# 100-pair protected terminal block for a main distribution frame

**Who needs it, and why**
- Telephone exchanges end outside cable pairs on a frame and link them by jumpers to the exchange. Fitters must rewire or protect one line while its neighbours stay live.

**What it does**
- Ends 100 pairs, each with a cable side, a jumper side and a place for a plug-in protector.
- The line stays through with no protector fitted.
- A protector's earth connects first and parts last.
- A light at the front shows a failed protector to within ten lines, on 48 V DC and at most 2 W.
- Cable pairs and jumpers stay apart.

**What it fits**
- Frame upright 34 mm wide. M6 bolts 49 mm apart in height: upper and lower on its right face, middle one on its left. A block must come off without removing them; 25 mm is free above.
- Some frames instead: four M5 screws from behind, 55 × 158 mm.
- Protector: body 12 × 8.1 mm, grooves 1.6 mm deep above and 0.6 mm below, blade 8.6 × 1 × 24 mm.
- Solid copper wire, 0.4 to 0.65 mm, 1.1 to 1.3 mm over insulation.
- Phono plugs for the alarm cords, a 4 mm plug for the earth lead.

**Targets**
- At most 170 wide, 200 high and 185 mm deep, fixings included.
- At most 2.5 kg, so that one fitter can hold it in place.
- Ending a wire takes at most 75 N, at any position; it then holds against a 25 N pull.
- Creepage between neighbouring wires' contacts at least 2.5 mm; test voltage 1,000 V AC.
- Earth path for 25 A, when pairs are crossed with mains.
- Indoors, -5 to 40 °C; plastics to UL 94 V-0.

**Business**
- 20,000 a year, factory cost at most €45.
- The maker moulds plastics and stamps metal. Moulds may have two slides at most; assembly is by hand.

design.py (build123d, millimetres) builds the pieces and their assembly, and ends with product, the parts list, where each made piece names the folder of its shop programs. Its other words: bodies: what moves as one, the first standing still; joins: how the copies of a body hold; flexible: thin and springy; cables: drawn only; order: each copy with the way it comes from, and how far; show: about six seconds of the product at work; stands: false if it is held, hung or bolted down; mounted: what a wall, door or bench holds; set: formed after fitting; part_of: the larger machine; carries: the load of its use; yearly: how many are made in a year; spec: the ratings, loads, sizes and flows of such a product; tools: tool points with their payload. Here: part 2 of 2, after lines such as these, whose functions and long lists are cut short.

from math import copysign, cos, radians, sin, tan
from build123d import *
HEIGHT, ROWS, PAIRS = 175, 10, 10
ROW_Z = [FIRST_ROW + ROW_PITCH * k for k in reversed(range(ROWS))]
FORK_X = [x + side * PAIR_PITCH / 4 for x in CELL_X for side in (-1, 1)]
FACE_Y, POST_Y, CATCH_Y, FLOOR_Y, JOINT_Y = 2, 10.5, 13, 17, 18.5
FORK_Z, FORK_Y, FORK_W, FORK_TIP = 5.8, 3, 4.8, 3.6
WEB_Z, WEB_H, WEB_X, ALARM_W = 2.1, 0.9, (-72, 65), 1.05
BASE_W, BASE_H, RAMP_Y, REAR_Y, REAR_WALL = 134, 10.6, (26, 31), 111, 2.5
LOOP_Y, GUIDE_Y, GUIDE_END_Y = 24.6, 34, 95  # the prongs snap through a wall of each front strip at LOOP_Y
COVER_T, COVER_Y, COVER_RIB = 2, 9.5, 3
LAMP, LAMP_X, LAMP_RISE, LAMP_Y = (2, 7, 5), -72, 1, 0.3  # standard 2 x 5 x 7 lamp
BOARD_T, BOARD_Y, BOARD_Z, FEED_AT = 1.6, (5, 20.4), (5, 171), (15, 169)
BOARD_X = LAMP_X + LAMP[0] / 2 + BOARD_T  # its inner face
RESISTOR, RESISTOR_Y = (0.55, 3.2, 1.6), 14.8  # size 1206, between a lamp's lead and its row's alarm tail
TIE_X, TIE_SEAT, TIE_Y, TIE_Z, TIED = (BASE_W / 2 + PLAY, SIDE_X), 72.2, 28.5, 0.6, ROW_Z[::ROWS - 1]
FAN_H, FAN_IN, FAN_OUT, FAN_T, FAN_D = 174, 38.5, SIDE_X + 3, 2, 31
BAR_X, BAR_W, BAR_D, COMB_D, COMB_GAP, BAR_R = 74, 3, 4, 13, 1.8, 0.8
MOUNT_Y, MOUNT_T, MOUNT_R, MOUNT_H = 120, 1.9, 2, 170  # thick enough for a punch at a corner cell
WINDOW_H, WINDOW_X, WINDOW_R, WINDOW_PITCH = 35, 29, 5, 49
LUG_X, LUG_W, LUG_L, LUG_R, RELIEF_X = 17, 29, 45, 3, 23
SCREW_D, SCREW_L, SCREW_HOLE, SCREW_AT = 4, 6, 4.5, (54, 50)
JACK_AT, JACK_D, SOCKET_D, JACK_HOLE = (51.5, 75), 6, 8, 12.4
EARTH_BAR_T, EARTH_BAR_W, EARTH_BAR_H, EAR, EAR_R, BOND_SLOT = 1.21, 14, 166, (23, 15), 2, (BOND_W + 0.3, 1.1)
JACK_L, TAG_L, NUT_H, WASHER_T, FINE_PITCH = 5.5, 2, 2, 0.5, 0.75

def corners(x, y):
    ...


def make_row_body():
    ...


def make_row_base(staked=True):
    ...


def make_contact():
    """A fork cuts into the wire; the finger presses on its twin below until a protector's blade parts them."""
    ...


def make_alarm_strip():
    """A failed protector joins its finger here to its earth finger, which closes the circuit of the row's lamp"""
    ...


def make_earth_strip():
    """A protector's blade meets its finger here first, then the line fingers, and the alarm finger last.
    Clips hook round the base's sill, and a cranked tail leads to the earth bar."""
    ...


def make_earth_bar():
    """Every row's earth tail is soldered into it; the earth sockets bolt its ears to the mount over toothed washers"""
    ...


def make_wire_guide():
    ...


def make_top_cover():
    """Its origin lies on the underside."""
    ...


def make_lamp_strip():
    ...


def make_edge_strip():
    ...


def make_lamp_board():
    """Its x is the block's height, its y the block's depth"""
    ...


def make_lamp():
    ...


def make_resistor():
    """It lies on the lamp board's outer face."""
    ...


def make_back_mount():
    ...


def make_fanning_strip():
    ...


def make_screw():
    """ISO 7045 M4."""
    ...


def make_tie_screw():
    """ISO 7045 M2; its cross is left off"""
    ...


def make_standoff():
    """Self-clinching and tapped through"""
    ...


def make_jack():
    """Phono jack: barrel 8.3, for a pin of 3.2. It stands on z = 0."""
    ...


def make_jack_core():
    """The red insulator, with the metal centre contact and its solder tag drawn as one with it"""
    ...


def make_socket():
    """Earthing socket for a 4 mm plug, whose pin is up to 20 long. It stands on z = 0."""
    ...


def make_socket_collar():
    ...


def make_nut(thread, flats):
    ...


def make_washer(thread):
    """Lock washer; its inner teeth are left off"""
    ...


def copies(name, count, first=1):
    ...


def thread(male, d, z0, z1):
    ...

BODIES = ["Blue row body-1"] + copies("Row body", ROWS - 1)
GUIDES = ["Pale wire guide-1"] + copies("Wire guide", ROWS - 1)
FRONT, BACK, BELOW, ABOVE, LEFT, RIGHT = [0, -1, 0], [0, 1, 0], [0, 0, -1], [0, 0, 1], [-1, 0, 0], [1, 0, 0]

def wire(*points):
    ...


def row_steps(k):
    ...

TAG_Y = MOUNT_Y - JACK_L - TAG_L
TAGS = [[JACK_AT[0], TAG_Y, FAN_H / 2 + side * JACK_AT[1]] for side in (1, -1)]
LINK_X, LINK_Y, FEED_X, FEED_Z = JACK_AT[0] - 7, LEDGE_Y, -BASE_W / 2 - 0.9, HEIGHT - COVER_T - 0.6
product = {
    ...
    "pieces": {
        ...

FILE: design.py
        "Earth socket collar": {"bought": "earthing socket 4 mm, M8 x 0.75, 32 A", "finish": "black plastic", "grams": 0.1},
        "Socket washer": {"bought": "toothed lock washer 8.2 x 12 x 0.5", "finish": "nickel", "material": "spring steel", "grams": 0.2},

        "Socket nut": {"bought": "panel nut M8 x 0.75", "finish": "nickel", "material": "brass", "grams": 0.8, "threads": thread(False, SOCKET_D, 0, NUT_H)},
    },
    "bodies": {"block": ["Back mount-1"]},
    # All solder is soft solder, put on with an iron. The standoffs are clinched, not only pressed
    "joins": [[standoff, "Back mount-1", "press"] for standoff in copies("Standoff", 4)] + [join for k in range(ROWS) for join in (
        [f"Row base-{k + 1}", BODIES[k], "snap"], [f"Row base-{k + 1}", f"Earth strip-{k + 1}", "stake"],
        [GUIDES[k], f"Row base-{k + 1}", "snap"], [f"Row base-{k + 1}", "Back mount-1", "snap"],
        ["Lamp strip-1", GUIDES[k], "snap"], ["Edge strip-1", GUIDES[k], "snap"],
        [f"Earth strip-{k + 1}", "Earth bar-1", "solder"], [f"Alarm strip-{k + 1}", "Lamp board-1", "solder"], [f"Alarm lamp-{k + 1}", "Lamp board-1", "solder"],
        [f"Lamp resistor-{k + 1}", "Lamp board-1", "solder"])],
    "cables": [  # the link between the red jacks; the feed to the lamp board runs along the top cover's rear edge
        wire((TAGS[0], LEFT), ([LINK_X, LINK_Y, TAGS[0][2] - 3], BELOW), ([LINK_X, LINK_Y, TAGS[1][2] + 3], BELOW), (TAGS[1], RIGHT)),
        wire((TAGS[0], ABOVE), ([LINK_X, TAG_Y, FEED_AT[1]], LEFT), ([WINDOW_X, TAG_Y, FEED_Z], LEFT), ([-WINDOW_X, TAG_Y, FEED_Z], LEFT),
             ([-LINK_X, TAG_Y, FEED_AT[1]], LEFT), ([FEED_X + 4, TAG_Y, FEED_AT[1]], LEFT), ([FEED_X, REAR_Y - 2, FEED_AT[1]], FRONT),
             ([FEED_X, LOOP_Y, FEED_AT[1]], FRONT), ([BOARD_X + 0.7, JOINT_Y, FEED_AT[1]], FRONT), ([BOARD_X, *FEED_AT], LEFT))],
    "order": [  # the rows are stacked in a nest that sets their pitch; both wires are soldered on before the lamp strip goes on
        *[step for k in reversed(range(ROWS)) for step in row_steps(k)],
        {"group": "back", "steps": [
            {"put": ["Back mount-1"]},
            {"put": copies("Standoff", 4), "from": BACK, "travel": 10},
            *[{"put": [f"{unit}-{n}", f"{unit} {part}-{n}"], "from": BACK, "travel": 25} for unit, part in (("Alarm jack", "core"), ("Earth socket", "collar")) for n in (1, 2)],
            {"put": copies("Jack washer", 2) + copies("Socket washer", 2), "from": FRONT, "travel": 35},
            {"put": ["Earth bar-1"], "from": FRONT, "travel": 35},
            {"put": copies("Jack nut", 2) + copies("Socket nut", 2), "from": FRONT, "travel": 35}]},
        {"put": ["@back"], "from": BACK, "travel": 40},
        {"put": ["Top cover-1"], "from": ABOVE, "travel": 15},
        {"put": copies("Fanning strip", 2), "from": BACK, "travel": 45},  # once the earth tails are soldered through the mount
        {"put": copies("Screw", 4), "from": BACK, "travel": 15},
        {"group": "lamps", "steps": [{"put": ["Lamp board-1"]}, {"put": copies("Lamp resistor", ROWS), "from": LEFT, "travel": 10}, {"put": copies("Alarm lamp", ROWS), "from": LEFT, "travel": 10}]},
        {"put": ["@lamps"], "from": LEFT, "travel": 15},
        {"put": ["Lamp strip-1"], "path": [[0, -4, 0], [-20, 0, 0]]},
        {"put": ["Edge strip-1"], "path": [[0, -4, 0], [20, 0, 0]]},
        {"put": copies("Tie screw", 2), "from": LEFT, "travel": 15},
        {"put": copies("Tie screw", 2, 3), "from": RIGHT, "travel": 15}],
    "show": [{"light": False, "seconds": 1}, {"light": True, "seconds": 2}, {"light": False, "seconds": 1}, {"light": True, "seconds": 2}],
    "stands": False,
    "mounted": ["Back mount-1"],
    "part_of": "main distribution frame",
    "carries": [{"on": ["Row body-5"], "newtons": 75, "way": BACK}],  # the punch-down tool
    # Ringing adds up to 90 V AC to a line's 48 V, and the earth strip carries current only in a surge or from a pair crossed with mains
    "spec": {"size": [2 * (BAR_X + BAR_W), MOUNT_Y + LUG_L, HEIGHT], "grams": 2080, "volts": 48, "watts": 1, "celsius": [-5, 40],
             "mates": [["Back mount-1", "holes 55 x 158"]],
             "amps": {"Contact-1": 0.1, "Alarm strip-1": 0.002, "Earth strip-1": 2.5, "Earth bar-1": 25},
             "swap": {"pull": ABOVE, "grip": "Fanning strip-1", "tools": True},  # it lifts off the frame's slackened bolts
             "loads": [{"on": "Row body-5", "newtons": 25, "way": FRONT, "at": [0, FACE_Y, ROW_Z[5] + FORK_Z]}]},
}

if __name__ == "__main__":
    body, base, contact, guide = make_row_body(), make_row_base(), make_contact(), make_wire_guide()
    alarm, earth, lamp, fan, screw = make_alarm_strip(), make_earth_strip(), make_lamp(), make_fanning_strip(), make_screw()
    jack, core, socket, collar, standoff = make_jack(), make_jack_core(), make_socket(), make_socket_collar(), make_standoff()
    jack_nut, socket_nut, jack_washer, socket_washer = make_nut(JACK_D, 9), make_nut(SOCKET_D, 10), make_washer(JACK_D), make_washer(SOCKET_D)
    tie, resistor = make_tie_screw(), make_resistor()
    rows = [Location((0, 0, z)) for z in ROW_Z]
    rear = Location((0, MOUNT_Y, FAN_H / 2), (90, 0, 0))
    outside = [rear * Location((x, y, 0), (180, 0, 0)) for x, y in corners(*JACK_AT)]
    inside = [rear * Location((x, y, MOUNT_T)) for x, y in corners(*JACK_AT)]
    assembly = Compound(children=[
        rear * make_back_mount(),  # Back mount-1
        *[rear * Location(at) * standoff for at in corners(*SCREW_AT)],  # Standoff
        *[rear * Rotation(0, 0, turn) * fan for turn in (0, 180)],  # Fanning strip
        *[rear * Location((x, y, -FAN_T), (180, 0, 0)) * screw for x, y in corners(*SCREW_AT)],  # Screw
        *[place * jack for place in outside[2:]],  # Alarm jack
        *[place * core for place in outside[2:]],  # Alarm jack core
        *[place * jack_washer for place in inside[2:]],  # Jack washer
        *[place * Location((0, 0, WASHER_T)) * jack_nut for place in inside[2:]],  # Jack nut
        *[place * socket for place in outside[:2]],  # Earth socket
        *[place * collar for place in outside[:2]],  # Earth socket collar
        *[place * socket_washer for place in inside[:2]],  # Socket washer
        rear * Location((0, 0, MOUNT_T + WASHER_T)) * make_earth_bar(),  # Earth bar-1
        *[place * Location((0, 0, WASHER_T + EARTH_BAR_T)) * socket_nut for place in inside[:2]],  # Socket nut
        rows[0] * body,  # Blue row body-1
        *[row * body for row in rows[1:]],  # Row body
        *[row * base for row in rows],  # Row base
        *[row * Location((x, 0, 0), (0, turn, 0)) * contact for row in rows for turn in (0, 180) for x in FORK_X],  # Contact
        *[row * alarm for row in rows],  # Alarm strip
        *[row * earth for row in rows],  # Earth strip
        rows[0] * guide,  # Pale wire guide-1
        *[row * guide for row in rows[1:]],  # Wire guide
        Location((0, 0, HEIGHT - COVER_T)) * make_top_cover(),  # Top cover-1
        Location((BOARD_X, 0, 0), (0, -90, 0)) * make_lamp_board(),  # Lamp board-1
        *[Location((LAMP_X, 0, z + LAMP_RISE)) * lamp for z in ROW_Z],  # Alarm lamp
        *[Location((BOARD_X - BOARD_T, RESISTOR_Y, z + WEB_Z)) * resistor for z in ROW_Z],  # Lamp resistor
        Location() * make_lamp_strip(),  # Lamp strip-1
        Location() * make_edge_strip(),  # Edge strip-1
        *[Location((side * TIE_SEAT, TIE_Y, z + TIE_Z), (0, side * 90, 0)) * tie for side in (-1, 1) for z in TIED],  # Tie screw
    ])
